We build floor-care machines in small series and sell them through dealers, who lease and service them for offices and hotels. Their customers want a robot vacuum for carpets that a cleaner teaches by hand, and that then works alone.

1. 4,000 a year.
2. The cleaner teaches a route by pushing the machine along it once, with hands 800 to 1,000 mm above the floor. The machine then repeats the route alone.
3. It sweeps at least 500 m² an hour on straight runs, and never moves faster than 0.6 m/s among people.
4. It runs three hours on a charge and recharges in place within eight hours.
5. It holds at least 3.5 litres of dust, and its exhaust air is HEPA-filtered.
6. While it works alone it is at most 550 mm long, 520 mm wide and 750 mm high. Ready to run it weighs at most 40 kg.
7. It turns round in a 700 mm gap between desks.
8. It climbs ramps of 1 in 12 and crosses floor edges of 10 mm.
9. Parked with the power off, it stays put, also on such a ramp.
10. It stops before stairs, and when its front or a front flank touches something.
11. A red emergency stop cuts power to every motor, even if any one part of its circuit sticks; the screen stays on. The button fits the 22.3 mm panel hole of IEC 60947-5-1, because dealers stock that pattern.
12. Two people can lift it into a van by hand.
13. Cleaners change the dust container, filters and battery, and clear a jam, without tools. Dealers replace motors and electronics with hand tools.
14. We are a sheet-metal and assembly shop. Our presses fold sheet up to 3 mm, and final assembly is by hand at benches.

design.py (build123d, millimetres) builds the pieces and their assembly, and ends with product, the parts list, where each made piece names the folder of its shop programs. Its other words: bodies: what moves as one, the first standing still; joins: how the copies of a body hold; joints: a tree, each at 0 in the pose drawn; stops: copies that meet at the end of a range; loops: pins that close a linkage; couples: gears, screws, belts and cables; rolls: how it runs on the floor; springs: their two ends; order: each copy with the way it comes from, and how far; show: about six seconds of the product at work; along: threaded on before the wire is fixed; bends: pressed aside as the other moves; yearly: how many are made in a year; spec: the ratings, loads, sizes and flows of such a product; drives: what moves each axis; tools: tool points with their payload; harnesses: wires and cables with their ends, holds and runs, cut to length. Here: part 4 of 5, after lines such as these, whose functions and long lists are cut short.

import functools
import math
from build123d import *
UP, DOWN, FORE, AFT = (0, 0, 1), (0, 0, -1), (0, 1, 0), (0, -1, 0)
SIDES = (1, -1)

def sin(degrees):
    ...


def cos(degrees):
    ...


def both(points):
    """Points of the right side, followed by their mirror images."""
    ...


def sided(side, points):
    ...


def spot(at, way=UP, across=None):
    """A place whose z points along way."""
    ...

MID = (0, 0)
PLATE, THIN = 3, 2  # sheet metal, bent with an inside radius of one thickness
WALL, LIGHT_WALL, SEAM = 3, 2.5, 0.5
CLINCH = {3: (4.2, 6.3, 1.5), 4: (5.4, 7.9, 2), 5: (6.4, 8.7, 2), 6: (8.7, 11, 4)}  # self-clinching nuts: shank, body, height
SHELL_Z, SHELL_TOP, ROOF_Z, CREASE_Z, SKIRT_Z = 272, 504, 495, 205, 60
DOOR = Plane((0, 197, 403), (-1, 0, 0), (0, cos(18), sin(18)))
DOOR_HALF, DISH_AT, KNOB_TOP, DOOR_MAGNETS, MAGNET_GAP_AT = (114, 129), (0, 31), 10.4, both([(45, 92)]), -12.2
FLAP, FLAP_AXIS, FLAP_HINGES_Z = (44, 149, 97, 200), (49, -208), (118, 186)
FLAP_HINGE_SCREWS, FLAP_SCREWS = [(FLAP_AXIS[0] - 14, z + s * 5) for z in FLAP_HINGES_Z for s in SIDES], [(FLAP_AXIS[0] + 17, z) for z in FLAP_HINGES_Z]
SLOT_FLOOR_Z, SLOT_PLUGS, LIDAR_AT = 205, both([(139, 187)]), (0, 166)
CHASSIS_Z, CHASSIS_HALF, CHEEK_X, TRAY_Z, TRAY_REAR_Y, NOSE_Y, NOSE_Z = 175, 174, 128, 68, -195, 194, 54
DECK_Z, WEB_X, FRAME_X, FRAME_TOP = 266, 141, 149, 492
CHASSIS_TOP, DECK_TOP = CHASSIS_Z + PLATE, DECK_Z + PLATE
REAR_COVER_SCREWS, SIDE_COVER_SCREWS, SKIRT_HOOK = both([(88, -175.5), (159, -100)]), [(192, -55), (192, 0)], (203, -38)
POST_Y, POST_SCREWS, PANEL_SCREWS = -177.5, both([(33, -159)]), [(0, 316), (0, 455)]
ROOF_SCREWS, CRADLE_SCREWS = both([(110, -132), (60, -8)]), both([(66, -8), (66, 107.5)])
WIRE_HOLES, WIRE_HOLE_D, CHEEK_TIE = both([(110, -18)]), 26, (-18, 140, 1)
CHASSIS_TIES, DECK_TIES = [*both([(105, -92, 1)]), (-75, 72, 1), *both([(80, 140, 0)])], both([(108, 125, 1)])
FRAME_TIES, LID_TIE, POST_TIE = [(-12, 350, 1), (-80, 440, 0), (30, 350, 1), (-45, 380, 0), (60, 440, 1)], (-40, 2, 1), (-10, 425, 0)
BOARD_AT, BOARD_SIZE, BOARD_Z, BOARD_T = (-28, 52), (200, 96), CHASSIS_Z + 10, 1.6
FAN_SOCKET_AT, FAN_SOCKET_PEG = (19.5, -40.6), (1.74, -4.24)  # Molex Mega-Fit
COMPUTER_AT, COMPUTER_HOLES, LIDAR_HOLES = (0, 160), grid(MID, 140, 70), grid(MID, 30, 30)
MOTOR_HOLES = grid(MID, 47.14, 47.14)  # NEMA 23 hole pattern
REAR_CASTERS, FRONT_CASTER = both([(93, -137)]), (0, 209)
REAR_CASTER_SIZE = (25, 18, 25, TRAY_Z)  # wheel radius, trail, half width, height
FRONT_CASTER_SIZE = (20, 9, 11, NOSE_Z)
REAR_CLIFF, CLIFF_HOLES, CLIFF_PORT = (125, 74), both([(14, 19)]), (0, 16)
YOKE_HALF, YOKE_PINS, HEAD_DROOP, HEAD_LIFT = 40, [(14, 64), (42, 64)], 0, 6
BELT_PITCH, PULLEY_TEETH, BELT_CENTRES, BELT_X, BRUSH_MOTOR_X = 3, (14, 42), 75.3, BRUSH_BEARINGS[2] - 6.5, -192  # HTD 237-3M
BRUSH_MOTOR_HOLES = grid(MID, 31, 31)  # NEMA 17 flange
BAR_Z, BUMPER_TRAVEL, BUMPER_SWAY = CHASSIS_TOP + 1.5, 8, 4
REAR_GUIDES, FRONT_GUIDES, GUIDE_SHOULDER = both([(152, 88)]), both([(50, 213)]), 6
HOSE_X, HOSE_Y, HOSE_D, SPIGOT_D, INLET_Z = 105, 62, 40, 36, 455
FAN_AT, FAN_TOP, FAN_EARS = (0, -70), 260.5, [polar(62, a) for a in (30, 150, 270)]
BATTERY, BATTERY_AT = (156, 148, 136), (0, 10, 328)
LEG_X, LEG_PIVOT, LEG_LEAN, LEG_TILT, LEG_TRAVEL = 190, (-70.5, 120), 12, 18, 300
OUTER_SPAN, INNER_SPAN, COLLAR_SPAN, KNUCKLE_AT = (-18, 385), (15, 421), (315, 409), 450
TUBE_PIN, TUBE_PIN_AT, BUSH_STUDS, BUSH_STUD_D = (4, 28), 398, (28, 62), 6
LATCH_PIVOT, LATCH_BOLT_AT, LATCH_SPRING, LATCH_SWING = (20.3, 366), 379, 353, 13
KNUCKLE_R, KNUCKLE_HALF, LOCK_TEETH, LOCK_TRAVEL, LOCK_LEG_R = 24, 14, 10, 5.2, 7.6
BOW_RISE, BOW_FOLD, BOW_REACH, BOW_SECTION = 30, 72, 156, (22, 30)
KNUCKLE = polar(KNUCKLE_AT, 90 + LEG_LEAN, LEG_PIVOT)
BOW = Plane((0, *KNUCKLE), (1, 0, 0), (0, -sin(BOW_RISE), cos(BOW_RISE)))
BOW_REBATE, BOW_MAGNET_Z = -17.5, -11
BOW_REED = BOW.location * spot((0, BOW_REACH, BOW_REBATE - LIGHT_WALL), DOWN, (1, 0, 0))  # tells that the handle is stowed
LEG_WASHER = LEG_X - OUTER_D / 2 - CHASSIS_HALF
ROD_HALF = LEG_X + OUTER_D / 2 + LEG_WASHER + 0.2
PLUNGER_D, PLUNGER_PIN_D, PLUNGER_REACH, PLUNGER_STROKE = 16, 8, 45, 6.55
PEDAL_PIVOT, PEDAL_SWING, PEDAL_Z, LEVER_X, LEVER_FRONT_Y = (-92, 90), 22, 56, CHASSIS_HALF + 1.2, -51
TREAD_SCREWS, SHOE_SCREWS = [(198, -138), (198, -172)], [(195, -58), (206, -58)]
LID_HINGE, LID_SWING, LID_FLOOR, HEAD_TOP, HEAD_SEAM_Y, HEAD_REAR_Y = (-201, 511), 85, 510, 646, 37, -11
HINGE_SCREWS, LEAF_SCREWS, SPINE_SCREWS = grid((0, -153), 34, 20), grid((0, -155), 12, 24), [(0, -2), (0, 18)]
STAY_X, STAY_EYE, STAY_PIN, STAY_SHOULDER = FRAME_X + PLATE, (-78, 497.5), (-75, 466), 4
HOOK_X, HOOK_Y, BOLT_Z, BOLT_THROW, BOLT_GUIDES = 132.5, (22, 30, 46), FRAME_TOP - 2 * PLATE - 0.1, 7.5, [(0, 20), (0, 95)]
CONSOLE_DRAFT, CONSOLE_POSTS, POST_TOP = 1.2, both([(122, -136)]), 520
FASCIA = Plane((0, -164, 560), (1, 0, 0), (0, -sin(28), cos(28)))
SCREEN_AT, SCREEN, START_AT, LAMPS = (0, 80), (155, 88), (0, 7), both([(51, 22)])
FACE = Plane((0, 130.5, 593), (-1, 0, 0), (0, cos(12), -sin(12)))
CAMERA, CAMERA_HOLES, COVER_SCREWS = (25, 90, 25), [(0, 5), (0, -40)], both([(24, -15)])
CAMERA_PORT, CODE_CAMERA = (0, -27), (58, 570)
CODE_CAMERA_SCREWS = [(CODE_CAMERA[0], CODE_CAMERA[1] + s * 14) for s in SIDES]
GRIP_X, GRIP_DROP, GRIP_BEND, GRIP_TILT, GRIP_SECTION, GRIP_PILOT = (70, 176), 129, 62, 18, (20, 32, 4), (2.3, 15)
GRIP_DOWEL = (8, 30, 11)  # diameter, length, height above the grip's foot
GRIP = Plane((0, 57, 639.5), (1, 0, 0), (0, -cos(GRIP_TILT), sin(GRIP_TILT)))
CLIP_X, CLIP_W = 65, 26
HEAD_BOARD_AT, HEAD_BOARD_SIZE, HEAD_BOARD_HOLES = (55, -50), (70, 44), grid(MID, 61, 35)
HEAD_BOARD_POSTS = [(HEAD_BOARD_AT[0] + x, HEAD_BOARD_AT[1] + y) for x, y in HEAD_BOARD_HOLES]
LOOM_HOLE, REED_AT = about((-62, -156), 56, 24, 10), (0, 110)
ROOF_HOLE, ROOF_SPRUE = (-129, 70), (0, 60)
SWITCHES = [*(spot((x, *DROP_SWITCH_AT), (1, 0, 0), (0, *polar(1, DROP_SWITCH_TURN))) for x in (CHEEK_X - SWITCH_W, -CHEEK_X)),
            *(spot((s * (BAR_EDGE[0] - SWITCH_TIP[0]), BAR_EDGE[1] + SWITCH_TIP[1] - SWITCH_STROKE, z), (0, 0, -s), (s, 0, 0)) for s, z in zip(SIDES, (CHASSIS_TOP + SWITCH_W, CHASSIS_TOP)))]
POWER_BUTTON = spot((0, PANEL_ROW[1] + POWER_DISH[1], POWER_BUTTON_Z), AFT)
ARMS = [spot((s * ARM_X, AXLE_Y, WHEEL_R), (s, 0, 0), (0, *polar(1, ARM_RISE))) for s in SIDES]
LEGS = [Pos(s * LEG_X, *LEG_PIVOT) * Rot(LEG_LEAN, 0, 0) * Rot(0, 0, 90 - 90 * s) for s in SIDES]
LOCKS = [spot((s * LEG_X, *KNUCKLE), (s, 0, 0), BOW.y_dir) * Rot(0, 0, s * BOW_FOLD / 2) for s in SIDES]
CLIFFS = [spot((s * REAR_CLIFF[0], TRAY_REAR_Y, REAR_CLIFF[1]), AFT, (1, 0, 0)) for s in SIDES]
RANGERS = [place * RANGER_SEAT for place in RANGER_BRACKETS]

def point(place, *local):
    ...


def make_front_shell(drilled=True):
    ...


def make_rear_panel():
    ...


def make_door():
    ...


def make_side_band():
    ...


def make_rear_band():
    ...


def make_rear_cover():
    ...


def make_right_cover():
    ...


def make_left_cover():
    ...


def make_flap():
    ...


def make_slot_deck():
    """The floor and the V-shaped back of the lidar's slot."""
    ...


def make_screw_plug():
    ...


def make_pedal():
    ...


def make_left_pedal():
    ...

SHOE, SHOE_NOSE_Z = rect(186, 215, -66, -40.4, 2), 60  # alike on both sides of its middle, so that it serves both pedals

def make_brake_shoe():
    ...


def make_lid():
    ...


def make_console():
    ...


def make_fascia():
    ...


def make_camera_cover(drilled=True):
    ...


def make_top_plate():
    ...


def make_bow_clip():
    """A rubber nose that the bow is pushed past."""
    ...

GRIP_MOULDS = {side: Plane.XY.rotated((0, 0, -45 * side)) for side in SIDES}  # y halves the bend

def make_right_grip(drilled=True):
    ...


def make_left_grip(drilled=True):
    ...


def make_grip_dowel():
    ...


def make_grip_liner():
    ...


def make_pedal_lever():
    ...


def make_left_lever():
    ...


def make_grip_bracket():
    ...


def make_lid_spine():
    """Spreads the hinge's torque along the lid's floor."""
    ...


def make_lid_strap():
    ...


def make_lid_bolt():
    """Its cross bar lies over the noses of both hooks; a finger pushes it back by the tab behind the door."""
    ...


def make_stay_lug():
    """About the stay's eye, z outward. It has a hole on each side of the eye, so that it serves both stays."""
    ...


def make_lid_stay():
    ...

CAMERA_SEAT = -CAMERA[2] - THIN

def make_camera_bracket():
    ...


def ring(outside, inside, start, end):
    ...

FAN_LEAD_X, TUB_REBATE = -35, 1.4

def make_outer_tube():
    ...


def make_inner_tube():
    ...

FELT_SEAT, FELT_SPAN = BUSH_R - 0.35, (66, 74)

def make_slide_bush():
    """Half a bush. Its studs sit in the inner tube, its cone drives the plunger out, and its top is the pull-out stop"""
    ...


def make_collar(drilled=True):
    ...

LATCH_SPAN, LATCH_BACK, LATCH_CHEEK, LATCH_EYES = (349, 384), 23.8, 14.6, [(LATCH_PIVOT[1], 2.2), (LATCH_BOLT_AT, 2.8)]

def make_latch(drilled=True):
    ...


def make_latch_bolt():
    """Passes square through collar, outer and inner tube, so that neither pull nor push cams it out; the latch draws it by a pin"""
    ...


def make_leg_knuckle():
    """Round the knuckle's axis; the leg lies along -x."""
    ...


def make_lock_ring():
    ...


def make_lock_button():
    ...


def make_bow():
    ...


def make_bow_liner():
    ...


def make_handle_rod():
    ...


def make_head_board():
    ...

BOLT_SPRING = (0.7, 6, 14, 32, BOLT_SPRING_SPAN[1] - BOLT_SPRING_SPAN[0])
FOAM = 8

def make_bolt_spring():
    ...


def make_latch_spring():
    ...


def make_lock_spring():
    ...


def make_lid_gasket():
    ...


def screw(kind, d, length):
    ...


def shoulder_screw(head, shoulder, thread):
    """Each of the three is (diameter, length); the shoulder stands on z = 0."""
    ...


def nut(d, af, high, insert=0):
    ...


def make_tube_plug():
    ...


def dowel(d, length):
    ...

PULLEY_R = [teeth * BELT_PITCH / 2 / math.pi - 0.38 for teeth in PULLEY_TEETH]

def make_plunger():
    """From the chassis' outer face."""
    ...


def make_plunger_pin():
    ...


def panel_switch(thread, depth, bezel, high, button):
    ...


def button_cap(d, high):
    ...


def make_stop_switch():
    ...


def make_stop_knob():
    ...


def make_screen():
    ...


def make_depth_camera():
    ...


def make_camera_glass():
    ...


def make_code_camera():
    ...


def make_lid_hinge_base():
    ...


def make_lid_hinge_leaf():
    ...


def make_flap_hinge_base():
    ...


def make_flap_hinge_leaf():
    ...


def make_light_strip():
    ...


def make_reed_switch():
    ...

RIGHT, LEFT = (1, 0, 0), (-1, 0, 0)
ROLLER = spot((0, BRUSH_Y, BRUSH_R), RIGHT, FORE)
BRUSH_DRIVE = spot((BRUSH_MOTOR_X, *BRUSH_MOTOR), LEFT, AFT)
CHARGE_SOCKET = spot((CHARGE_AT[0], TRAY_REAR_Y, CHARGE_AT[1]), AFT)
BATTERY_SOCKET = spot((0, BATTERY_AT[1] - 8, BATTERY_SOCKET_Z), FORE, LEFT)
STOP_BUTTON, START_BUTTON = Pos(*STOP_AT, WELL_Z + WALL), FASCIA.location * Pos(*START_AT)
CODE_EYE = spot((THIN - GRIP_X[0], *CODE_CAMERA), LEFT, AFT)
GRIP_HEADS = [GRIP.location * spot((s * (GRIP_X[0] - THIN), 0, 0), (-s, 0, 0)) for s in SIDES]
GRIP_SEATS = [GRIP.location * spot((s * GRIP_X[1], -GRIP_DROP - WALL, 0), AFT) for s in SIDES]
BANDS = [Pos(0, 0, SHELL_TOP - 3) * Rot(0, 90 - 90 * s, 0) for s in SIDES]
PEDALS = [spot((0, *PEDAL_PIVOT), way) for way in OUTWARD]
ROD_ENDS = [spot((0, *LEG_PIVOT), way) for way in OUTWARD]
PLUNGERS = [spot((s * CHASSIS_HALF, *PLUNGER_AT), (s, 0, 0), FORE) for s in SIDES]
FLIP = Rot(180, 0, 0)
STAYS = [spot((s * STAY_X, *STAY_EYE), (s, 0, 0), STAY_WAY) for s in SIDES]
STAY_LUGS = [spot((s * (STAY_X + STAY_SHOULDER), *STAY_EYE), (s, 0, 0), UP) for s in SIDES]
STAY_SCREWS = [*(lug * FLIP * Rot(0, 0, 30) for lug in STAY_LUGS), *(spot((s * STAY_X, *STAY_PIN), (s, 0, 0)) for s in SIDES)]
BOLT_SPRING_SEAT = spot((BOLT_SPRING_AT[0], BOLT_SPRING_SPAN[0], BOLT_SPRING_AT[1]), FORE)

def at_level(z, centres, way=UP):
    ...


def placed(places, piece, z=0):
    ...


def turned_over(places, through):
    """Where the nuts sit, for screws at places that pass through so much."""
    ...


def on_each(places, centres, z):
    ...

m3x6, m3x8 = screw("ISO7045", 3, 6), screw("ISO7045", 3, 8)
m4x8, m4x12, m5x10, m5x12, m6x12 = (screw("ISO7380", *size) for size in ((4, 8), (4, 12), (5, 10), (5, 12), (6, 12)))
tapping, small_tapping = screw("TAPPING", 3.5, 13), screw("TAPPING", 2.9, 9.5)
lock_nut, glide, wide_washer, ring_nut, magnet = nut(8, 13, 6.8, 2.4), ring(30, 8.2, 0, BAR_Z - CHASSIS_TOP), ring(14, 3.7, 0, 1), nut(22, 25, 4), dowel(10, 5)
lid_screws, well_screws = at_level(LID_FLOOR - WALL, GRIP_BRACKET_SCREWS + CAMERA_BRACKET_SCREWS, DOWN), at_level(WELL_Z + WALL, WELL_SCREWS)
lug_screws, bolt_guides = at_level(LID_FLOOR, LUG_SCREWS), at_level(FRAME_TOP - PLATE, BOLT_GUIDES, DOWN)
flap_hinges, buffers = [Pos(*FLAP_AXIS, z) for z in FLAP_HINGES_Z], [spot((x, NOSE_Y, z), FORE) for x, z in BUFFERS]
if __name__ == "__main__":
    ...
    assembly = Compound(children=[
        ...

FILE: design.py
        make_pedal_lever(),  # Pedal lever-1
        make_pedal(),  # Pedal-1
        make_left_lever(),  # Left lever-1
        make_left_pedal(),  # Left pedal-1
        *placed([Pos(0, 0, 0), Pos(-SHOE[0][0] - SHOE[1][0], 0, 0)], make_brake_shoe()),  # Brake shoe
        *placed(at_level(PEDAL_Z - PLATE, [p for s in SIDES for p in sided(s, TREAD_SCREWS + SHOE_SCREWS)], DOWN), tapping),  # Pedal screw
        *placed(PEDALS, ring(15, 8.2, 0, LEVER_X - CHASSIS_HALF), CHASSIS_HALF),  # Pedal washer
        *placed(PEDALS, ring(16, 8.4, 0, 0.5), LEVER_X + PLATE),  # Pedal wave washer
        *placed(PEDALS, shoulder_screw((13, 5.5), (8, 5), (6, 11)), CHASSIS_HALF),  # Pedal bolt
        make_slot_deck(),  # Slot deck-1
        *placed(at_level(CHASSIS_TOP + WALL, SLOT_PLUGS), m3x6),  # Slot screw
        *placed(at_level(SLOT_FLOOR_Z + 1, SLOT_PLUGS), make_screw_plug()),  # Screw plug
        make_rear_cover(),  # Rear cover-1
        make_right_cover(),  # Right cover-1
        make_left_cover(),  # Left cover-1
        *placed(at_level(SHELL_Z, REAR_COVER_SCREWS + both(SIDE_COVER_SCREWS)), m3x6),  # Cover screw
        make_flap(),  # Flap-1
        *placed(flap_hinges, make_flap_hinge_base()),  # Flap hinge base
        *placed(flap_hinges, make_flap_hinge_leaf()),  # Flap hinge leaf
        *[spot((x, TRAY_REAR_Y - 3, z), AFT) * m3x6 for x, z in FLAP_HINGE_SCREWS],  # Flap hinge screw
        *[spot((x, FLAP_AXIS[1] + 8, z), FORE) * screw("TAPPING", 2.2, 6.5) for x, z in FLAP_SCREWS],  # Flap screw
        make_front_shell(),  # Front shell-1
        *placed(at_level(ROOF_Z + WALL, ROOF_SCREWS), m4x12),  # Roof screw
        make_rear_panel(),  # Rear panel-1
        *[spot((x, POST_Y + PLATE, z), FORE) * tapping for x, z in PANEL_SCREWS],  # Panel screw
        POWER_BUTTON * panel_switch(19, 20, 23, 2, 14),  # Power switch-1
        POWER_BUTTON * button_cap(14, 2.4),  # Power button-1
        POWER_BUTTON * Pos(0, 0, -WALL - 3) * nut(19, 22, 3),  # Power switch nut-1
        DOOR.location * make_door(),  # Door-1
        *placed([p for z in (-5, 0) for p in on_each([DOOR.location], DOOR_MAGNETS, MAGNET_GAP_AT + z)], magnet),  # Door magnet
        *placed(BANDS, make_side_band()),  # Side band
        *placed(BANDS, make_rear_band()),  # Rear band
        *placed([Pos(0, 0, -0.5) * place for place in BANDS], make_light_strip()),  # Light strip
        *placed([Pos(*REED_AT, ROOF_Z + WALL), BOW_REED], make_reed_switch()),  # Reed switch
        Pos(*REED_AT, LID_FLOOR - WALL - 3) * dowel(6, 3),  # Lid magnet-1
        make_lid_hinge_base(),  # Lid hinge base-1
        make_lid_hinge_leaf(),  # Lid hinge leaf-1
        *placed(at_level(ROOF_Z + WALL + 3, HINGE_SCREWS), screw("ISO7380", 4, 20)),  # Hinge screw
        *placed(at_level(LID_FLOOR + PLATE, LEAF_SCREWS), screw("ISO7380", 4, 10)),  # Leaf screw
        Pos(0, 0, LID_FLOOR) * make_lid_spine(),  # Lid spine-1
        *placed(at_level(LID_FLOOR - WALL, SPINE_SCREWS, DOWN), m3x6),  # Spine screw
        *placed(STAYS, make_lid_stay(), 0.5),  # Lid stay
        *placed(STAY_LUGS, make_stay_lug()),  # Stay lug
        *placed(lug_screws, m4x8),  # Lug screw
        *placed(STAY_SCREWS, shoulder_screw((10, 4.5), (6, STAY_SHOULDER), (5, 9.5))),  # Stay screw
        *placed(turned_over(STAY_SCREWS[:2], THIN) + turned_over(STAY_SCREWS[2:], PLATE), nut(5, 8, 4.7, 1.5)),  # Stay nut
        make_lid_bolt(),  # Lid bolt-1
        *placed(bolt_guides, ring(12, 5.2, 0, 0.8), PLATE + 0.15),  # Bolt washer
        *placed(bolt_guides, shoulder_screw((9, 4), (5, 4), (4, 5.5))),  # Bolt screw
        BOLT_SPRING_SEAT * make_bolt_spring(),  # Bolt spring-1
        BOLT_SPRING_SEAT * Pos(0, 0, -PLATE) * FLIP * screw("ISO7045", 3, 30),  # Bolt guide-1
        make_lid_strap(),  # Lid strap-1
        make_lid(),  # Lid-1
        Pos(0, 0, LID_FLOOR - WALL - FOAM) * make_lid_gasket(),  # Lid gasket-1
        make_grip_bracket(),  # Grip bracket-1

        make_camera_bracket(),  # Camera bracket-1
        *placed(lid_screws[:4], m4x12, PLATE),  # Strap screw
        *placed(lid_screws[4:], m4x8),  # Lid screw
        GRIP.location * GRIP_MOULDS[1].location * make_right_grip(),  # Right grip-1
        GRIP.location * GRIP_MOULDS[-1].location * make_left_grip(),  # Left grip-1
        *placed([GRIP.location * Rot(0, 90 - 90 * s, 0) * GRIP_MOULDS[1].location for s in SIDES], make_grip_liner()),  # Grip liner
        *placed(GRIP_HEADS, screw("TAPPING", 2.9, 16)),  # Grip screw
        *placed([GRIP.location * spot((s * GRIP_X[1], GRIP_DOWEL[2] - GRIP_DROP, 0), UP, FORE) for s in SIDES], make_grip_dowel()),  # Grip dowel
        *placed(GRIP_SEATS, screw("ISO7380", 4, 20), PLATE),  # Grip foot screw
        make_console(),  # Console-1
        *placed(at_level(LID_FLOOR - WALL, CONSOLE_POSTS, DOWN), tapping),  # Console screw
        FACE.location * make_camera_cover(),  # Camera cover-1
        *[FACE.location * Pos(*c, CAMERA_SEAT) * FLIP * tapping for c in COVER_SCREWS],  # Face screw
        FACE.location * make_depth_camera(),  # Depth camera-1
        FACE.location * make_camera_glass(),  # Camera glass-1
        *[FACE.location * Pos(*c, CAMERA_SEAT) * FLIP * m3x6 for c in CAMERA_HOLES],  # Camera screw
        CODE_EYE * make_code_camera(),  # Code camera-1
        *[spot((THIN + 2 - GRIP_X[0], *p), RIGHT) * screw("ISO7045", 2, 5) for p in CODE_CAMERA_SCREWS],  # Code camera screw
        make_top_plate(),  # Top plate-1
        *placed(well_screws, m4x8),  # Well screw
        *placed([Pos(s * CLIP_X, HEAD_REAR_Y, HEAD_TOP) for s in SIDES], make_bow_clip()),  # Bow clip
        STOP_BUTTON * make_stop_switch(),  # Stop switch-1
        STOP_BUTTON * make_stop_knob(),  # Stop knob-1
        FASCIA.location * make_fascia(),  # Fascia-1
        FASCIA.location * Pos(*SCREEN_AT) * make_screen(),  # Screen-1
        START_BUTTON * panel_switch(22, 22, 28, 11, 21),  # Start switch-1
        START_BUTTON * button_cap(21, 12),  # Start button-1
        *placed([STOP_BUTTON, START_BUTTON], ring_nut, -WALL - 4),  # Ring nut
        *placed(on_each([FASCIA.location], LAMPS, 0), panel_switch(6, 10, 9, 1.2, 4)),  # Status lamp
        Pos(*HEAD_BOARD_AT, POST_TOP) * make_head_board(),  # Head board-1
        *placed(at_level(POST_TOP + BOARD_T, HEAD_BOARD_POSTS), small_tapping),  # Head board screw
        ROD_ENDS[0] * make_handle_rod(),  # Handle rod-1
        *placed(PLUNGERS, make_plunger()),  # Plunger
        *placed(PLUNGERS, make_plunger_pin()),  # Plunger pin
        *placed(PLUNGERS, nut(PLUNGER_D, 19, 5), -PLATE - 5),  # Plunger nut
        *placed([rod * Pos(0, 0, z) for z in (CHASSIS_HALF, ROD_HALF - LEG_WASHER - 0.1) for rod in ROD_ENDS], ring(20, 10.5, 0, LEG_WASHER)),  # Leg washer
        *placed(ROD_ENDS, ring(18, 6.4, 0, 1.6), ROD_HALF),  # Rod washer
        *placed(ROD_ENDS, m6x12, ROD_HALF + 1.6),  # Rod screw
        *placed(LEGS, make_outer_tube()),  # Outer tube
        *placed(LEGS, make_tube_plug()),  # Tube plug
        *placed(LEGS, make_collar()),  # Collar
        *placed(LEGS, make_latch()),  # Latch
        *placed([leg * spot((LATCH_PIVOT[0], -14, z), FORE) for z, _ in LATCH_EYES for leg in LEGS], ring(2.06, 1.4, 0, 28)),  # Latch pin
        *placed([leg * spot((0, 0, LATCH_BOLT_AT), RIGHT, FORE) for leg in LEGS], make_latch_bolt()),  # Latch bolt
        *placed([leg * spot((LATCH_BACK, 0, LATCH_SPRING), LEFT) for leg in LEGS], make_latch_spring()),  # Latch spring
        *placed(LEGS, make_inner_tube()),  # Inner tube
        *placed([leg * Rot(0, 0, turn) for leg in LEGS for turn in (0, 180)], make_slide_bush()),  # Slide bush
        *placed(LEGS, ring(25.5, 2 * FELT_SEAT, *FELT_SPAN)),  # Felt ring
        *placed([leg * spot((-TUBE_PIN[1] / 2, 0, TUBE_PIN_AT), RIGHT) for leg in LEGS], dowel(*TUBE_PIN)),  # Tube pin
        *placed([leg * spot((0, 0, KNUCKLE_AT), RIGHT, UP) for leg in LEGS], make_leg_knuckle()),  # Leg knuckle
        *placed(LOCKS, make_lock_ring()),  # Lock ring
        *placed(LOCKS, make_lock_button()),  # Lock button
        *placed(LOCKS, make_lock_spring(), LIGHT_WALL - KNUCKLE_HALF),  # Lock spring
        *placed([lock * FLIP for lock in LOCKS], wide_washer, KNUCKLE_HALF + 0.2),  # Knuckle washer
        *placed([lock * FLIP for lock in LOCKS], tapping, KNUCKLE_HALF + 1.2),  # Knuckle screw
        BOW.location * make_bow(),  # Bow-1
        BOW.location * make_bow_liner(),  # Bow liner-1
        BOW.location * Pos(0, BOW_REACH, BOW_MAGNET_Z) * magnet,  # Bow magnet-1
    ])


# ---------------------------------------------------------------- wiring

def socket(series, x, y, nets):
    return series, (x, y), nets.split()


POWER_SOCKETS = {
    "J1": socket("XT60", -80, -8, "GND BAT"),
    "J2": socket("VH", 64, -39, "CHARGE GND"),
    "J3": socket("Micro-Fit", 82, -39, "RIGHT GND CANH CANL"),
    "J4": socket("Micro-Fit", -82, -39, "LEFT GND CANH CANL"),
    "J5": socket("Micro-Fit", -68, -39, "BRUSH GND CANH CANL"),
    "J6": socket("Mega-Fit", *FAN_SOCKET_AT, "FAN GND"),
    "J7": socket("PH", 48, -39, "+5V GND CLIFF1 DROP1 GND"),
    "J8": socket("PH", -53, -39, "+5V GND CLIFF2 DROP2 GND"),
    "J9": socket("PH", 76, 36, "+5V GND CLIFF3"),
    "J10": socket("PH", 14, 39, "BUMP1 GND BUMP2 GND"),
    "J11": socket("XH", -80, 9, "+5V GND CANH CANL STOP_IN STOP_A STOP_B"),
    "J12": socket("XH", -80, 23, "SW_IN SW_OUT +12V LIGHT +12V LIGHT LID GND"),
    "J13": socket("XH", 70, 4, "+12V GND CANH CANL"),
    "J14": socket("PH", -90, 33, "+5V GND CLIFF4"),
    "J15": socket("PH", 29, -39, "CANH CANL"),
}
HEAD_SOCKETS = {
    "J1": socket("XH", -14, -15, "+5V GND CANH CANL STOP_IN STOP_A STOP_B"),
    "J2": socket("XH", -19, 15, "STOP_IN STOP_A STOP_IN STOP_B"),
    "J3": socket("PH", 14, -15, "START GND +5V LAMP1 +5V LAMP2"),
    "J4": socket("PH", 1.5, -15, "HANDLE GND"),
}
COLOURS = {"GND": "black", "CANH": "yellow", "CANL": "green", "LIGHT": "blue"}
SIGNAL, ALONG = ("AWG26", 0.05), ((1, 0, 0), (0, 1, 0), (0, 0, 1))


def plugs(*refs, board="Power board-1", **more):
    return {ref: {"board": board, "ref": ref, **more} for ref in refs}


def end(on, by, place, at, out, row, **more):
    """An end on a bought unit, given in the unit's own coordinates."""
    turn = Location((0, 0, 0), place.orientation)
    return {"on": on, "by": by, "at": point(place, *at), "out": point(turn, *out), "row": point(turn, *row), **more}


def tie(on, at, along, **more):
    return {"tie": on, "at": at, "along": along, **more}


def breakout(at, along):
    return {"at": at, "along": along}


def wires(ref, *targets, table=POWER_SOCKETS):
    """The pins of a socket go in turn to those of the targets: (end, (size, amps) of each of its wires)."""
    cores = [(name, pin, *core) for name, *sizes in targets for pin, core in enumerate(sizes, 1)]
    return [[net, f"{ref}.{k}", f"{name}.{pin}", f"{size} {COLOURS.get(net, 'red' if amps > 0.1 or net[0] == '+' else 'white')}", amps]
            for k, (net, (name, pin, size, amps)) in enumerate(zip(table[ref][2], cores), 1)]


def drive_wires(ref, name, size, amps, signal=SIGNAL):
    return wires(ref, (name, (size, amps), (size, amps), signal, signal))


def twisted(*via):
    return {"via": via, "cover": "twisted"}


def sleeved(*via):
    return {"via": via, "cover": "braid"}


def switch_end(k):
    return end(f"Microswitch-{k}", "lead", SWITCHES[k - 1], (0, 0, 3.8), AFT, RIGHT)


def cliff_end(k):
    return end(f"Cliff sensor-{k}", "JST PH 3", CLIFFS[k - 1], (*CLIFF_PORT, 0), DOWN, RIGHT)


def chassis_tie(k):
    return tie("Chassis-1", (*CHASSIS_TIES[k][:2], CHASSIS_Z - 3.5), FORE)


def frame_tie(k):
    y, z, way = FRAME_TIES[k]
    return tie("Upper frame-1", (4.5 - FRAME_X, y, z), ALONG[way + 1])


def base_harness(k, s, motor_ref, sensor_ref, more):
    """From the board down through a grommet, to one side's wheel, wheel-drop switch and rear cliff sensor."""
    x, y = WIRE_HOLES[k - 1]
    return {"name": more["name"], "after": "Board screw-1",
            "ends": {**plugs(*more["tails"], keyed="by the colour of the housing"), "switch": switch_end(k), "rear cliff": cliff_end(k), **more["ends"],
                     "motor": end(f"Gearmotor-{k}", "Micro-Fit 2x2", ARMS[k - 1], (0, s * 26, -93), (0, s, 0), UP)},
            "holds": {"over": breakout((x, y, 212), DOWN), "under": tie(more["cheek"], (s * (CHEEK_X - 4), *CHEEK_TIE[:2]), DOWN), "tail": chassis_tie(k - 1), **more["holds"]},
            "runs": [*([ref, length, "over"] for ref, length in more["tails"].items()), sleeved("over", 80, "under"), twisted("under", 135, (s * 98, -12, 120), (s * 68, 16, 138), "motor"),
                     ["under", 135, (s * 116, -26, 110), (s * 120, -36, 50), "switch"], sleeved("under", 115, (x, -42, 125), "tail"), ["tail", 145, (s * 122, -140, 125), "rear cliff"], *more["runs"]],
            "wires": [*drive_wires(motor_ref, "motor", "AWG20 silicone", 2.4), *wires(sensor_ref, ("rear cliff", *[SIGNAL] * 3), ("switch", SIGNAL, SIGNAL)), *more["wires"]]}


def ranger_harness(k, name, ref, *run):
    """From the board up through the deck's window, to one front cliff sensor."""
    return {"name": name, "after": "Deck screw-1", "ends": {**plugs(ref), "sensor": end(f"Cliff ranger-{k}", "JST PH 3", RANGERS[k - 1], (0, -8, 5.5), AFT, RIGHT)},
            "holds": {"deck": tie("Deck-1", (*DECK_TIES[k - 1][:2], DECK_TOP + 2.5), FORE)},
            "runs": [[ref, *run, "deck", 85, "sensor"]], "wires": wires(ref, ("sensor", *[SIGNAL] * 3))}


def computer_port(by, x):
    return end("Computer-1", by, Pos(*COMPUTER_AT, DECK_TOP), (x, -45, 16), AFT, RIGHT)


def on_roof(x, y):
    return x, y, ROOF_Z + WALL + 2


def taped(x, y, along):
    return {"by": "tape", "on": "Front shell-1", "at": on_roof(x, y), "along": along, "after": "Roof screw-1"}


# BAT, VBAT: battery, 25.2 V (21 when run down), 21 A at most, fused 25 A for a 30 A plug and 38 A leads. CHARGE: the charger's 29.4 V, 5 A, fused 7.5 A, through a diode.
# VMOT: VBAT behind the two stop relays, 19.6 A at 21 V. Each motor has its own driver, takes its commands over CAN, and is fused on the board:
#   wheels 2.4 A each (Right base, Left base), brush 2.9 A (Left base), fan 11.9 A, fused 15 A (Fan).
# SW_OUT: VBAT behind the power switch (Body), 1.4 A. It feeds +12V, 3 A: computer with lidar, cameras and screen on USB
#   (Computer, Lidar, Mast), light strips (Body), and the relays' coils, each through its own contact of the stop button (Mast, Head).
# +5V, 0.5 A: cliff sensors (Right base, Left base, Right cliff, Left cliff) and head board (Mast). +3V3: controllers and the pull-ups of all switches.
HARNESSES = [
    base_harness(1, 1, "J3", "J7", {
        "name": "Right base", "cheek": "Right cheek-1", "tails": {"J3": 75, "J7": 110, "J2": 95}, "holds": {}, "ends": {"charger": end("Charging socket-1", "solder", CHARGE_SOCKET, (0, 0, -14), DOWN, RIGHT, pitch=6)},
        "runs": [["tail", 95, "charger"]], "wires": wires("J2", ("charger", *[("AWG18 silicone", 5)] * 2))}),
    base_harness(2, -1, "J4", "J8", {
        "name": "Left base", "cheek": "Left cheek-1", "tails": {"J4": 40, "J8": 55, "J5": 45}, "holds": {"front": chassis_tie(2)},
        "ends": {"brush": end("Brush motor-1", "Micro-Fit 2x2", BRUSH_DRIVE, (0, 0, -82), DOWN, RIGHT)},
        "runs": [sleeved("under", 130, (-88, 8, 143), "front"), twisted("front", 125, (-58, 108, 145), "brush")], "wires": drive_wires("J5", "brush", "AWG20 silicone", 2.9)}),
    ranger_harness(1, "Right cliff", "J9", 175, (50, 80, 275), (88, 94, 280)),
    ranger_harness(2, "Left cliff", "J14", 115, (-112, 92, 268)),
    {"name": "Bumper", "after": "Board screw-1", "ends": {**plugs("J10"), "right": switch_end(3), "left": switch_end(4)},
     "holds": {f"{hand} tie": tie("Chassis-1", (x, y, CHASSIS_TOP + 2.5), RIGHT) for hand, (x, y, _) in zip(("right", "left"), CHASSIS_TIES[3:])},
     "runs": [["J10", 130, (20, 104, 200), (48, 130, 186), "right tie", 68, (122, 142, 182), "right"], ["J10", 110, (-36, 106, 200), (-54, 130, 186), "left tie", 68, (-122, 142, 182), "left"]],
     "wires": wires("J10", ("right", SIGNAL, SIGNAL), ("left", SIGNAL, SIGNAL))},
    {"name": "Fan", "after": "Fan screw-1", "ends": {**plugs("J6", "J15", after="Deck screw-1"), "fan": end("Fan-1", "lead", Pos(*FAN_AT), (0, 31, 212), FORE, RIGHT)},
     "holds": {"seal": {"by": "glue", "on": "Fan tub-1", "at": (FAN_LEAD_X, -8, DECK_Z - 4), "along": AFT, "after": "Tub screw-1"}},
     "runs": [["J6", 75, (-20, 20, 244), "seal"], twisted("J15", 115, (-10, 26, 248), "seal"), twisted("seal", 95, (-34, -24, 240), (-14, -22, 214), "fan")],
     "wires": [*wires("J6", ("fan", *[("AWG14 silicone", 11.9)] * 2)), *([net, f"J15.{k}", f"fan.{k + 2}", f"AWG24 silicone {COLOURS[net]}", 0.05] for k, net in enumerate(POWER_SOCKETS["J15"][2], 1))]},
    {"name": "Computer", "after": "Deck screw-1", "ends": {**plugs("J13"), "computer": computer_port("Micro-Fit 2x2", 42)},
     "runs": [twisted("J13", 125, (42, 62, 262), "computer")], "wires": drive_wires("J13", "computer", "AWG22", 2)},
    {"name": "Lidar", "after": "Board screw-1",
     "ends": {"lidar": end("Lidar-1", "USB-C", Pos(*LIDAR_AT, CHASSIS_TOP), (0, -30, 16), AFT, RIGHT), "computer": {**computer_port("USB-A", 16), "after": "Deck screw-1"}},
     "runs": [["lidar", 170, (-2, 92, 200), (8, 48, 245), "computer"]], "cables": [{"kind": "USB cable", "d": 3.5, "from": "lidar", "to": "computer", "amps": 0.6}]},
    {"name": "Battery", "after": "Cradle screw-1", "ends": {**plugs("J1"), "battery": end("Battery socket-1", "lead", BATTERY_SOCKET, (0, -8, -7), AFT, RIGHT)},
     "holds": {"leg": tie("Battery cradle-1", (-BATTERY[0] / 2 - 2, CRADLE_SCREWS[0][1] + 12.5, 300), RIGHT)},
     "runs": [sleeved("J1", 122, (-108, 32, 262), "leg", 115, (-25, -8, 304), "battery")], "wires": wires("J1", ("battery", *[("AWG12 silicone", 21)] * 2))},
    {"name": "Body", "after": "Deck screw-5",
     "ends": {**plugs("J12"), "power": end("Power switch-1", "JST XH 2", POWER_BUTTON, (0, 0, -20), DOWN, RIGHT),
              **{f"strip {k}": end(f"Light strip-{k}", "JST GH 2", Pos(), (s * 100, 131.7, SHELL_TOP - 3.5), AFT, RIGHT, after="Roof screw-1") for k, s in enumerate(SIDES, 1)},
              "reed": end("Reed switch-1", "JST GH 2", Pos(*REED_AT, ROOF_Z + WALL), (-11.5, 0, 2.4), LEFT, FORE, after="Roof screw-1")},
     "holds": {"leg": frame_tie(2), "rise": frame_tie(4), "side": frame_tie(3), "post": tie("Rear post-1", (POST_TIE[0], POST_Y + PLATE + 2.5, POST_TIE[1]), RIGHT), "roof": taped(-105, 85, (1, 0.6, 0)), "brow": taped(0, 124, RIGHT)},
     "runs": [sleeved("J12", 175, (-118, 62, 272), "leg"), ["leg", 96, (-137, 16, 376), (-135, -12, 380), "side", 240, (-142, -118, 405), (-110, -135, 425), "post", 135, (20, -155, 405), (0, -140, 370), "power"],
              ["leg", 100, "rise", 102, (*ROOF_HOLE, 485), "roof"], ["roof", 116, "brow", 124, on_roof(85, 108), "strip 1"], ["roof", 55, on_roof(-90, 105), "strip 2"], ["roof", 100, "reed"]],
     "wires": wires("J12", ("power", *[("AWG22", 1.4)] * 2), *((f"strip {k}", *[("AWG26", 0.25)] * 2) for k in (1, 2)), ("reed", SIGNAL, SIGNAL))},
    {"name": "Mast", "after": "Deck screw-5",
     "ends": {**plugs("J11"), "head": {"board": "Head board-1", "ref": "J1", "after": "Leaf screw-1"}, "port 1": computer_port("USB-A", -14), "port 2": computer_port("USB-A", -42),
              "screen": end("Screen-1", "USB-C", FASCIA.location * Pos(*SCREEN_AT), (-45, 0, -14), LEFT, FORE),
              "camera": end("Depth camera-1", "USB-C", FACE.location, (*CAMERA_PORT, -CAMERA[2]), DOWN, RIGHT, after="Leaf screw-1")},
     "holds": {"leg": frame_tie(0), "top": frame_tie(1), "lid": tie("Lid-1", (*LID_TIE[:2], LID_FLOOR + 4.5), FORE, after="Leaf screw-1")},
     "runs": [twisted("J11", 185, (-118, 30, 272), "leg"), ["port 1", 220, (-60, 30, 290), (-120, -6, 300), "leg"], ["port 2", 190, (-80, 40, 290), (-124, 0, 302), "leg"],
              sleeved("leg", 135, (-144, -30, 418), "top", 405, (-138, -135, 436), (-100, -156, 440), (-64, -156, 480), (-62, -154, 515), (-55, -115, 542), (-45, -55, 525), "lid"),
              twisted("lid", 180, (-10, 24, 530), (25, -30, 560), "head"), ["lid", 210, (-45, 34, 545), (-60, -5, 568), (-86, -55, 574), "screen"], ["lid", 130, (-22, 48, 530), (-4, 55, 560), "camera"]],
     "wires": wires("J11", ("head", *[("AWG26 silicone", 0.15)] * 7)),
     "cables": [{"kind": "USB cable", "d": 3.5, "from": port, "to": name, "amps": 0.8} for port, name in (("port 1", "screen"), ("port 2", "camera"))]},
    {"name": "Head", "after": "Well screw-1", "ends": {**plugs("J2", board="Head board-1"), "stop": end("Stop switch-1", "lead", STOP_BUTTON, (11, 0, -29), RIGHT, UP, pitch=5)},
     "runs": [["J2", 140, (38, 0, 570), (36, 45, 588), "stop"]], "wires": wires("J2", ("stop", *[("AWG24", 0.08)] * 4), table=HEAD_SOCKETS)},
    {"name": "Handle", "after": "Well screw-1", "ends": {**plugs("J4", board="Head board-1"), "reed": end("Reed switch-2", "JST GH 2", BOW_REED, (11.5, 0, 2.4), RIGHT, FORE)},
     "runs": [["J4", 125, (48, -45, 590), "reed"]], "wires": wires("J4", ("reed", SIGNAL, SIGNAL), table=HEAD_SOCKETS)},
    {"name": "Fascia", "after": "Leaf screw-1",
     "ends": {**plugs("J3", board="Head board-1"), "start": end("Start switch-1", "JST PH 2", START_BUTTON, (11, 0, -16), RIGHT, FORE),
              **{f"lamp {k}": end(f"Status lamp-{k}", "JST PH 2", FASCIA.location * Pos(*at), (0, 0, -10), DOWN, RIGHT) for k, at in enumerate(LAMPS, 1)}},
     "holds": {"split": breakout((55, -98, 540), AFT)},
     "runs": [["J3", 45, "split"], ["split", 80, (40, -140, 542), "start"], ["split", 50, "lamp 1"], ["split", 130, (30, -120, 548), (-30, -126, 552), "lamp 2"]],
     "wires": wires("J3", *((name, SIGNAL, SIGNAL) for name in ("start", "lamp 1", "lamp 2")), table=HEAD_SOCKETS)},
    {"name": "Code camera", "after": "Leaf screw-1",
     "ends": {"camera": end("Code camera-1", "lead", CODE_EYE, (0, 0, -9), DOWN, RIGHT), "hub": end("Screen-1", "JST GH 4", FASCIA.location * Pos(*SCREEN_AT), (-20, 15, -WALL - 16), DOWN, RIGHT)},
     "runs": [twisted("camera", 155, (-32, 35, 572), (-22, -40, 570), "hub")],
     "wires": [[net, f"camera.{k}", f"hub.{k}", f"AWG28 {colour}", 0.2] for k, (net, colour) in enumerate((("VBUS", "red"), ("D-", "white"), ("D+", "green"), ("GND", "black")), 1)]},
]

# ---------------------------------------------------------------- product

def c(name, *numbers):
    """The names of copies of a piece."""
    return [f"{name}-{n}" for n in numbers or (1,)]


def first(name, count):
    return c(name, *range(1, count + 1))


def share(name, k, count):
    """The copies on the right (k = 1) or left (k = 2) side, count on each."""
    return c(name, *range((k - 1) * count + 1, k * count + 1))


def put(copies, way=UP, travel=30):
    return {"put": c(copies) if isinstance(copies, str) else copies, "from": list(way), "travel": travel}


def led(copies, *path):
    """Copies that come in by several straight moves, listed from their place outward."""
    return {"put": c(copies) if isinstance(copies, str) else copies, "path": [list(move) for move in path]}


def group(name, start, steps, way=UP, travel=60, **how):
    return [{"group": name, "steps": [{"put": c(start) if isinstance(start, str) else start}, *steps]}, {"put": ["@" + name], **(how or {"from": list(way), "travel": travel})}]


def back(way):
    return [-v for v in way]


def made(material, finish, *names):
    return {name: {"folder": name.lower().replace(" ", "_"), "material": material, "finish": finish} for name in names}


def standard(bought, *names, **more):
    return {name: {"bought": bought, **more} for name in names}


def unit(bought, finish, grams, *threads, **more):
    return {"bought": bought, "finish": finish, "grams": grams, **({"threads": list(threads)} if threads else {}), **more}


PITCH = {2: 0.4, 3: 0.5, 4: 0.7, 5: 0.8, 6: 1, 8: 1.25, 16: 1, 19: 1, 22: 1}


def thread(male, d, z0, z1, at=MID):
    return {"male": male, "d": d, "pitch": PITCH[d], "from": [*at, z0], "to": [*at, z1]}


def hinge(name, on, at, axis, span=None, **more):
    return {"name": name, "type": "hinge", "on": on, "moves": name, "at": list(at), "axis": list(axis), **({"range": list(span)} if span else {}), **more}


def slide(name, on, at, axis, travel, **more):
    return {**hinge(name, on, at, axis, (0, travel), **more), "type": "slide"}


def stop(joint, at, a, b):
    return {"joint": joint, "at": at, "between": [a, b]}


def spring(copy, place, size, start, end):
    return {"copy": copy, "from": [start, point(place, 0, 0, 0)], "to": [end, point(place, 0, 0, size[-1])]}


DARK, WHITE, BLUE, BLACK = "#24272d plastic", "#f4f5f7 plastic", "#1668d8 plastic", "#101113 plastic"
GEARMOTOR = "brushless geared motor 24 V 40 W, planetary 25:1, 3 N m, hollow D output, with encoder and CAN driver"
BRUSH_MOTOR_NAME = "brushless motor 42 mm, 24 V 50 W, 3600 rpm, with CAN driver"
FAN_NAME = "brushless suction motor 24 V 250 W, 20000 rpm, with fan and CAN driver"
PLUNGER_NAME = "spring plunger M16 x 1 with collar, hardened round-nosed pin 8, stroke 7, 15 N"
HOSE_NAME, BAG_NAME = "polyurethane stretch hose with cuff, bore 36", "paper dust bag 4.0 l with card collar and foam seal"
MICROSWITCH, DEPTH_CAMERA = "subminiature lever microswitch 0.1 A with leads", "stereo depth camera 90 x 25 x 25, USB-C, 5 V 2 W"
POWER_SWITCH, START_SWITCH, STOP_SWITCH = "latching push switch 19 mm, 30 V 5 A", "push switch 22 mm, 30 V 1 A", "emergency stop switch 22 mm, two NC contacts, 30 V 3 A"
LID_HINGE_NAME, FLAP_HINGE_NAME = "torque hinge 46 mm, 6 N m", "cranked torque hinge 20 mm, 0.1 N m, with 100 degree stop"
HANDS = list(zip((1, 2), ("right", "left"), SIDES))
CASTERS = [*((f"{hand} caster", "Rear caster", k, REAR_CASTERS[k - 1], REAR_CASTER_SIZE) for k, hand, _ in HANDS), ("front caster", "Front caster", 1, FRONT_CASTER, FRONT_CASTER_SIZE)]
SWITCH_LEVERS = first("Free lever", 2) + first("Held lever", 2)
ALONG_LEG, ACROSS_LEG = (0, -sin(LEG_LEAN), cos(LEG_LEAN)), (0, cos(LEG_LEAN), sin(LEG_LEAN))

# All machine screws have a locking patch (DIN 267-28), which their standard names leave out
PIECES = {
    **made("galvanised steel DX51D", "zinc steel", "Nose bracket", "Right cheek", "Left cheek", "Rear post", "Spring strip", "Brush yoke", "Motor bracket", "Camera bracket",
           "Lid spine", "Lid stay", "Stay lug", "Lid bolt", "Ranger bracket"),
    **made("aluminium 5052-H32", "aluminium", "Upper frame", "Battery cradle", "Yoke hanger"),
    **made("aluminium A380", "aluminium", "Swing arm"),
    **made("steel DC01", "black paint", "Chassis", "Caster tray", "Right frame", "Left frame", "Deck", "Bumper bar", "Grip bracket"),
    **made("structural steel S355", "black paint", "Pedal lever", "Left lever", "Lid strap"),
    **made("ABS", WHITE, "Front shell", "Rear panel", "Door", "Vent cap"),
    **made("PC-ABS", DARK, "Rear cover", "Right cover", "Left cover", "Flap", "Bumper", "Lid", "Console", "Camera cover", "Top plate", "Hub cap",
           "Right grip", "Left grip", "Grip liner"),
    **made("ABS", BLACK, "Slot deck", "Brush hood", "Belt guard", "Filter housing"),
    **made("PP", "#55595f plastic", "Fan tub", "Bag box", "Bag grid", "Inlet spigot", "Debris tray"),
    **made("PA6-GF30", DARK, "Wheel", "Collar", "Leg knuckle", "Bow", "Bow liner"),
    **made("PA6-GF30", BLUE, "Pedal", "Left pedal", "Brake shoe", "Latch"),
    **made("acetal (POM)", BLACK, "Spring peg", "Sole plate", "Slide bush", "Lock ring"),
    **made("acetal (POM)", BLUE, "Lock button"),
    **made("TPU", "black rubber", "Tyre"),
    **made("TPE", "#24272d rubber", "Screw plug"),
    **made("rubber NR", "#1668d8 rubber", "Bow clip"),
    **made("acrylic", "#050506 plastic", "Fascia"),
    **made("acrylic", "#2a7bff plastic", "Side band"),
    **made("acrylic", "#e6eefa plastic", "Rear band"),
    **made("foam", "black foam", "Foam ring", "Lid gasket", "Tub gasket", "Filter seal"),
    **made("aluminium 6063-T6", "#24272d paint", "Outer tube"),
    **made("aluminium 6063-T6", "anodised aluminium", "Inner tube", "Roller core"),
    **made("free-cutting steel 11SMnPb30", "zinc steel", "Axle", "Bearing spacer", "Roller shaft", "Drive stub", "Handle rod", "Latch bolt"),
    **made("free-cutting steel 11SMnPb30", "blackened steel", "Grip dowel"),
    **made("cold-heading steel C10C", "zinc steel", "Arm pin", "Yoke pin"),
    **made("spring steel", "blackened steel", "Wheel spring", "Bumper spring", "Bolt spring", "Latch spring", "Lock spring"),
    **made("FR4", "green", "Power board", "Head board"),
    **standard("ISO7045 M2x5", "Code camera screw"),
    **standard("ISO7045 M2x10", "Switch screw"),
    **standard("ISO7045 M3x6", "Post screw", "Cradle screw", "Peg screw", "Strip screw", "Tub screw", "Housing screw", "Computer screw", "Slot screw", "Cover screw", "Spine screw",
               "Brush motor screw", "Board screw", "Sensor screw", "Flap hinge screw", "Camera screw"),
    **standard("ISO7045 M3x8", "Lidar screw", "Spring stud", "Socket screw"),
    **standard("ISO7045 M3x20", "Spring guide"),
    **standard("ISO7045 M3x30", "Bolt guide"),
    **standard("ISO7380 M4x8", "Lid screw"),
    **standard("ISO7380 M4x8", "Well screw", "Lug screw", finish="blackened steel"),
    **standard("ISO7380 M4x10", "Leaf screw"),
    **standard("ISO7380 M4x12", "Gearmotor screw", "Axle screw", "Roof screw", "Strap screw"),
    **standard("ISO7380 M4x20", "Hinge screw", "Grip foot screw"),
    **standard("ISO7380 M5x10", "Tray screw", "Bracket screw"),
    **standard("ISO7380 M5x12", "Frame screw", "Deck screw"),
    **standard("ISO7380 M6x10", "Buffer screw"),
    **standard("ISO7380 M6x12", "Rod screw"),
    **standard("ISO4762 M5x10", "Pedal stop"),
    **standard("ISO4026 M3x3", "Set screw"),
    **standard("TAPPING 2.2x6.5", "Flap screw"),
    **standard("TAPPING 2.9x9.5", "Guard screw", "Head board screw"),
    **standard("TAPPING 2.9x16", "Grip screw"),
    **standard("TAPPING 3.5x13", "Hood screw", "Bumper screw", "Pedal screw", "Panel screw", "Console screw", "Face screw", "Knuckle screw"),
    **{f"Clinch nut M{d}": {"bought": f"CLINCH M{d}"} for d in CLINCH},
    **standard("INSERT M3x6", "Sole insert"),
    **standard("ISO4032 M5", "Fan nut"),
    **standard("ISO7040 M5", "Stay nut"),
    **standard("ISO7040 M8", "Caster nut"),
    **standard("ORING 100x2", "Cap ring"),
    **standard("NYLON M10", "Leg washer"),
    **standard("DIN137 M8", "Pedal wave washer"),
    **standard("DIN6799 7", "Pin clip"),
    **standard("ISO2338 4x28", "Tube pin"),
    **standard("STANDOFF M3x10", "Standoff"),
    **standard("MAGNET 10x5", "Door magnet", "Bow magnet"),
    **standard("MAGNET 6x3", "Lid magnet"),
    **standard("BEARING 6001", "Wheel bearing outer", "Wheel bearing inner"),
    **standard("BEARING 608", "Brush bearing outer", "Brush bearing inner"),
    "Sole screw": unit("knurled thumb screw M3 x 8, DIN 653", "zinc steel", 2.6, thread(True, 3, 0, -8)),
    "Pulley shim": unit("shim ring 8 x 12 x 1", "steel", 0.5),
    "Axle washer": unit("plain washer 4.3 x 16 x 1.5", "zinc steel", 2),
    "Rod washer": unit("plain washer 6.4 x 18 x 1.6, ISO 7093", "zinc steel", 3),
    "Latch pin": unit("coiled spring pin 2 x 28, ISO 8750", "blackened steel", 0.4),
    "Knuckle washer": unit("plain washer 3.7 x 14 x 1", "blackened steel", 1),
    "Bolt washer": unit("thrust washer 5 x 12 x 0.8", WHITE, 0.1, material="acetal (POM)"),
    "Bolt screw": unit("shoulder screw 5 x 4, M4", "zinc steel", 3, thread(True, 4, 0, -5.5)),
    "Glide washer": unit("thrust washer 8 x 30 x 1.5", WHITE, 1.4, material="acetal (POM)"),
    "Guide washer": unit("plain washer 8.2 x 30 x 1.2", "zinc steel", 6),
    "Buffer": unit("rubber buffer 25 x 40, 45 Shore A, M6 female", "black rubber", 28, thread(False, 6, 0, 8), material="rubber NR", flexible=True),
    "Pedal washer": unit("thrust washer 8 x 15 x 1.2", WHITE, 0.3, material="acetal (POM)"),
    "Guide screw": unit("shoulder screw 8 x 6, M6", "zinc steel", 9, thread(True, 6, 0, -11)),
    "Pedal bolt": unit("shoulder screw 8 x 5, M6", "zinc steel", 9, thread(True, 6, 0, -11)),
    "Fan screw": unit("shoulder screw 6 x 20, M5", "zinc steel", 8, thread(True, 5, 0, -8)),
    "Stay screw": unit("shoulder screw 6 x 4, M5", "zinc steel", 5, thread(True, 5, 0, -9.5)),
    "Edge trim": unit("edge protector clip for 3 mm sheet, 76 long", "black rubber", 2, material="rubber EPDM"),
    "Felt ring": unit("felt band 0.75 x 8", "grey felt", 0.3, material="felt"),
    "Tube plug": unit("ribbed plug for tube 28 x 1.5", BLACK, 2, material="LDPE"),
    "Grommet": unit("rubber grommet for a 26 mm hole", "black rubber", 3, material="rubber EPDM"),
    "Fan mount": unit("rubber isolating grommet 14 x 20", "black rubber", 3, material="rubber NR"),
    "Stop sleeve": unit("rubber sleeve 7.8 x 13 x 20", "black rubber", 2, material="rubber NR"),
    **{f"{kind} {part}": unit(f"twin-wheel swivel castor {2 * size[0]} mm, M8 stem", finish, round(weight * size[0]), *([thread(True, 8, size[3], size[3] + 15)] if part == "stem" else []))
       for _, kind, _, _, size in CASTERS for part, finish, weight in (("stem", "zinc steel", 1.6), ("fork", "#9a9da2 paint", 2.4), ("wheel", "black rubber", 3))},
    "Gearmotor": unit(GEARMOTOR, "black paint", 980, *(thread(False, 4, -2, -10, h) for h in MOTOR_HOLES)),
    "Gearmotor output": unit(GEARMOTOR, "steel", 20),
    "Brush motor": unit(BRUSH_MOTOR_NAME, "black paint", 500, *(thread(False, 3, 0, -6, h) for h in BRUSH_MOTOR_HOLES)),
    "Brush motor shaft": unit(BRUSH_MOTOR_NAME, "steel", 6),
    **{name: unit(f"toothed pulley HTD 3M, {teeth} teeth, bore {bore}", "aluminium", grams, {"male": False, "d": 3, "pitch": 0.5, "from": [bore / 2, 0, 0], "to": [r, 0, 0]})
       for name, teeth, r, bore, grams in zip(("Motor pulley", "Roller pulley"), PULLEY_TEETH, PULLEY_R, (5, 8), (4, 34))},
    "Belt": unit("toothed belt HTD 237-3M-9", "black rubber", 5, material="rubber CR"),
    "Bristle strip": unit("nylon strip brush 4 x 24 x 356", BLACK, 30, material="PA6"),
    "Fan": unit(FAN_NAME, "aluminium", 720),
    "Impeller": unit(FAN_NAME, "aluminium", 60),
    "Hose": unit(HOSE_NAME, "#6a6e74 plastic", 125, material="TPU", tube=HOSE_D),
    "Hose cuff": unit(HOSE_NAME, "#6a6e74 plastic", 5, material="TPU"),
    "Plunger": unit(PLUNGER_NAME, "zinc steel", 32, thread(True, PLUNGER_D, 0, -26)),
    "Plunger pin": unit(PLUNGER_NAME, "steel", 9),
    "Plunger nut": unit("lock nut M16 x 1", "zinc steel", 5, thread(False, PLUNGER_D, 0, 5)),
    "Hose clip": unit("spring band hose clip 40", "zinc steel", 10),
    "Dust bag": unit(BAG_NAME, "#e8dfc8 paint", 45, material="card", flexible=True),
    "Bag collar": unit(BAG_NAME, "#b79b6c paint", 4, material="card"),
    "Motor filter": unit("motor filter pad 150 x 60 x 5", "grey felt", 5, material="felt"),
    "Relief valve": unit("vacuum relief valve, opens at 7 kPa, snap-in for a 20 mm hole", BLACK, 8, material="PP"),
    "Filter": unit("HEPA filter cartridge 96 x 15 with carbon face", "#1a1b1e plastic", 35),
    "Battery": unit("lithium-ion battery pack 25.2 V 24 Ah with protection board and thermistor", "#3a3d43 plastic", 4500, material="PC-ABS V0"),
    "Battery socket": unit("blind-mate battery socket 40 A with leads, contacts floating 1 mm", BLACK, 30),
    "Computer": unit("navigation computer 12 V 15 W with heat sink, inertial sensor and cellular modem", "aluminium", 550),
    "Lidar": unit("planar lidar, 240 degrees, USB-C, 5 V 3 W", BLACK, 250, *(thread(False, 3, 0, 7, h) for h in LIDAR_HOLES)),
    "Cliff sensor": unit("infrared cliff sensor 5 V 30 mA", "#1b1a1c plastic", 25),
    "Cliff ranger": unit("time-of-flight cliff sensor, 20 to 600 mm, 2 degree beam, 200 Hz, 5 V 30 mA", BLACK, 5),
    "Microswitch": unit(MICROSWITCH, BLACK, 2),
    **dict.fromkeys(("Free lever", "Held lever"), unit(MICROSWITCH, "steel", 0.2, material="stainless spring steel 301", flexible=True)),
    "Reed switch": unit("reed switch 0.1 A", BLACK, 2),
    "Light strip": unit("side-emitting LED strip, blue, 12 V 3 W, self-adhesive", WHITE, 10),
    "Charging socket": unit("panel socket GX16, 2 poles, 7 A", "chrome", 15, thread(True, 16, 0, -12)),
    "Charging socket nut": unit("panel nut M16 x 1", "chrome", 3, thread(False, 16, 0, 3)),
    "Power switch": unit(POWER_SWITCH, BLACK, 16, thread(True, 19, 0, -18)),
    "Power button": unit(POWER_SWITCH, "#1fa878 plastic", 1),
    "Power switch nut": unit("panel nut M19 x 1", "chrome", 3, thread(False, 19, 0, 3)),
    "Start switch": unit(START_SWITCH, "aluminium", 26, thread(True, 22, 0, -20)),
    "Start button": unit(START_SWITCH, "#1546c8 plastic", 4),
    "Stop switch": unit(STOP_SWITCH, "#e3c020 plastic", 35, thread(True, 22, 0, -20)),
    "Stop knob": unit(STOP_SWITCH, "#d5281e plastic", 12),
    "Ring nut": unit("panel nut M22 x 1", BLACK, 2, thread(False, 22, 0, 4)),
    "Status lamp": unit("panel LED 6 mm, 5 V 10 mA", "#70747c plastic", 1),
    "Screen": unit("7 inch touchscreen with USB hub, USB-C, 5 V 3 W", "#a9cdf2 plastic", 210),
    "Depth camera": unit(DEPTH_CAMERA, "#70747c paint", 68, *(thread(False, 3, -CAMERA[2], 6 - CAMERA[2], h) for h in CAMERA_HOLES)),
    "Camera glass": unit(DEPTH_CAMERA, "#050506 plastic", 4),
    "Code camera": unit("USB board camera 5 V 1 W", BLACK, 10),
    "Lid hinge base": unit(LID_HINGE_NAME, "black paint", 55),
    "Lid hinge leaf": unit(LID_HINGE_NAME, "black paint", 55, *(thread(False, 4, LID_FLOOR - WALL, LID_FLOOR - WALL - 4, h) for h in LEAF_SCREWS)),
    "Flap hinge base": unit(FLAP_HINGE_NAME, "#050506 plastic", 3),
    "Flap hinge leaf": unit(FLAP_HINGE_NAME, "#050506 plastic", 2),
}

BODIES = {
    "frame": c("Chassis"),
    "brush head": [*(f"{name}-1" for name in ("Brush yoke", "Brush hood", "Sole plate", "Debris tray", "Motor bracket", "Belt guard", "Brush motor", "Belt", "Hose cuff", "Hose clip")),
                   *first("Hood screw", 8), *first("Sole screw", 4), *first("Sole insert", 4), *first("Guard screw", 2), *first("Brush motor screw", 4), *first("Brush bearing outer", 3)],
    "roller": [*c("Roller core"), *c("Roller shaft"), *c("Drive stub"), *c("Pulley shim"), *c("Roller pulley"), *c("Set screw", 2), *first("Bristle strip", 4), *first("Brush bearing inner", 3)],
    "brush rotor": [*c("Brush motor shaft"), *c("Motor pulley"), *c("Set screw")],
    "fan": c("Impeller"),
    "bumper": [*c("Bumper bar"), *c("Bumper"), *first("Bumper screw", 8), *first("Spring stud", 2)],
    "right pedal": [*c("Pedal lever"), *c("Pedal"), *c("Brake shoe"), *share("Pedal screw", 1, 4)],
    "left pedal": [*c("Left lever"), *c("Left pedal"), *c("Brake shoe", 2), *share("Pedal screw", 2, 4)],
    "flap": [*c("Flap"), *first("Flap hinge leaf", 2), *first("Flap screw", 2)],
    "lid": [*(f"{name}-1" for name in ("Lid", "Lid spine", "Lid strap", "Lid hinge leaf", "Lid gasket", "Lid magnet", "Grip bracket", "Camera bracket", "Console", "Camera cover", "Depth camera", "Camera glass", "Code camera",
                                       "Top plate", "Stop switch", "Fascia", "Screen", "Start switch", "Start button", "Head board", "Right grip", "Left grip")),
            *(copy for name in ("Spine screw", "Stay screw", "Stay nut", "Stay lug", "Lug screw", "Grip liner", "Face screw", "Camera screw", "Code camera screw", "Well screw", "Bow clip", "Ring nut",
                                "Status lamp", "Lid screw", "Grip screw", "Grip foot screw", "Grip dowel") for copy in first(name, 2)),
            *first("Strap screw", 4), *first("Leaf screw", 4), *first("Console screw", 2), *first("Head board screw", 4), *c("Reed switch", 2), *c("Clinch nut M4", *range(9, 19))],
    "lid bolt": c("Lid bolt"),
    "stop button": c("Stop knob"),
    "handle tilt": [copy for name in ("Outer tube", "Tube plug", "Collar", "Latch pin", "Latch spring") for copy in first(name, 2)],
    "handle slide": [*(copy for name in ("Inner tube", "Felt ring", "Tube pin", "Leg knuckle", "Knuckle washer", "Knuckle screw") for copy in first(name, 2)), *first("Slide bush", 4)],
    "bow": [*c("Bow"), *c("Bow liner"), *c("Bow magnet"), *first("Lock spring", 2)],
}
UNLOCKED = {f"{hand} lock": LOCK_TRAVEL for _, hand, _ in HANDS}
UNLATCHED = {f"{hand} latch": LATCH_SWING for _, hand, _ in HANDS}
UNPLUNGED = {f"{hand} plunger": PLUNGER_STROKE for _, hand, _ in HANDS}
JOINTS = [
    hinge("brush head", "frame", (0, *YOKE_PINS[0]), RIGHT, (-HEAD_DROOP, HEAD_LIFT), holds_by="load"),
    hinge("roller", "brush head", ROLLER.position, LEFT),
    hinge("brush rotor", "brush head", BRUSH_DRIVE.position, LEFT),
    hinge("fan", "frame", (*FAN_AT, 230), UP),
    slide("bumper", "frame", (0, FRONT_GUIDES[0][1], BAR_Z), AFT, BUMPER_TRAVEL),
    hinge("right pedal", "frame", (LEVER_X, *PEDAL_PIVOT), RIGHT, (0, PEDAL_SWING), holds_by=["Pedal wave washer-1", "Pedal lever-1"]),
    hinge("left pedal", "frame", (-LEVER_X, *PEDAL_PIVOT), RIGHT, (0, PEDAL_SWING), holds_by=["Pedal wave washer-2", "Left lever-1"]),
    hinge("flap", "frame", (*FLAP_AXIS, FLAP_HINGES_Z[0]), DOWN, (0, 100), holds_by=["Flap hinge base-1", "Flap hinge leaf-1"]),
    hinge("handle tilt", "frame", (0, *LEG_PIVOT), RIGHT, (0, LEG_TILT), holds_by=["Plunger pin-1", "Outer tube-1"], after={**UNLOCKED, **UNPLUNGED, "bow": BOW_FOLD}),
    # The latches' bolts lock the legs at both ends of the slide; the felt rings brake them on the way.
    slide("handle slide", "handle tilt", (LEG_X, *KNUCKLE), ALONG_LEG, LEG_TRAVEL, holds_by=["Felt ring-1", "Outer tube-1"], after=UNLATCHED),
    hinge("bow", "handle slide", (0, *KNUCKLE), RIGHT, (0, BOW_FOLD), holds_by=["Lock ring-1", "Leg knuckle-1"], after=UNLOCKED),
    hinge("lid", "frame", (0, *LID_HINGE), RIGHT, (0, LID_SWING), holds_by=["Lid hinge base-1", "Lid hinge leaf-1"],
          after={**UNLOCKED, **UNPLUNGED, "bow": BOW_FOLD, "handle tilt": LEG_TILT, "lid bolt": BOLT_THROW}),
    slide("lid bolt", "frame", (*BOLT_GUIDES[0], BOLT_Z), AFT, BOLT_THROW),
    slide("stop button", "lid", STOP_BUTTON.position, DOWN, 4, holds_by=["Stop switch-1", "Stop knob-1"]),
]
STOPS = [
    *(stop("brush head", at, "Brush yoke-1", "Yoke pin-2") for at in (-HEAD_DROOP, HEAD_LIFT)),
    *(stop("bumper", at, "Bumper bar-1", "Guide screw-1") for at in (0, BUMPER_TRAVEL)),
    *(stop("lid bolt", at, "Lid bolt-1", "Bolt screw-1") for at in (0, BOLT_THROW)),
    *(stop("right pedal", at, "Pedal lever-1", "Pedal stop-1") for at in (0, PEDAL_SWING)),
    *(stop("left pedal", at, "Left lever-1", "Pedal stop-2") for at in (0, PEDAL_SWING)),
    *(stop("handle tilt", at, "Outer tube-1", "Right frame-1") for at in (0, LEG_TILT)),
    stop("handle slide", 0, "Leg knuckle-1", "Collar-1"), stop("handle slide", LEG_TRAVEL, "Slide bush-1", "Collar-1"),
]
SPRINGS = [spring("Bolt spring-1", BOLT_SPRING_SEAT, BOLT_SPRING, "frame", "lid bolt")]
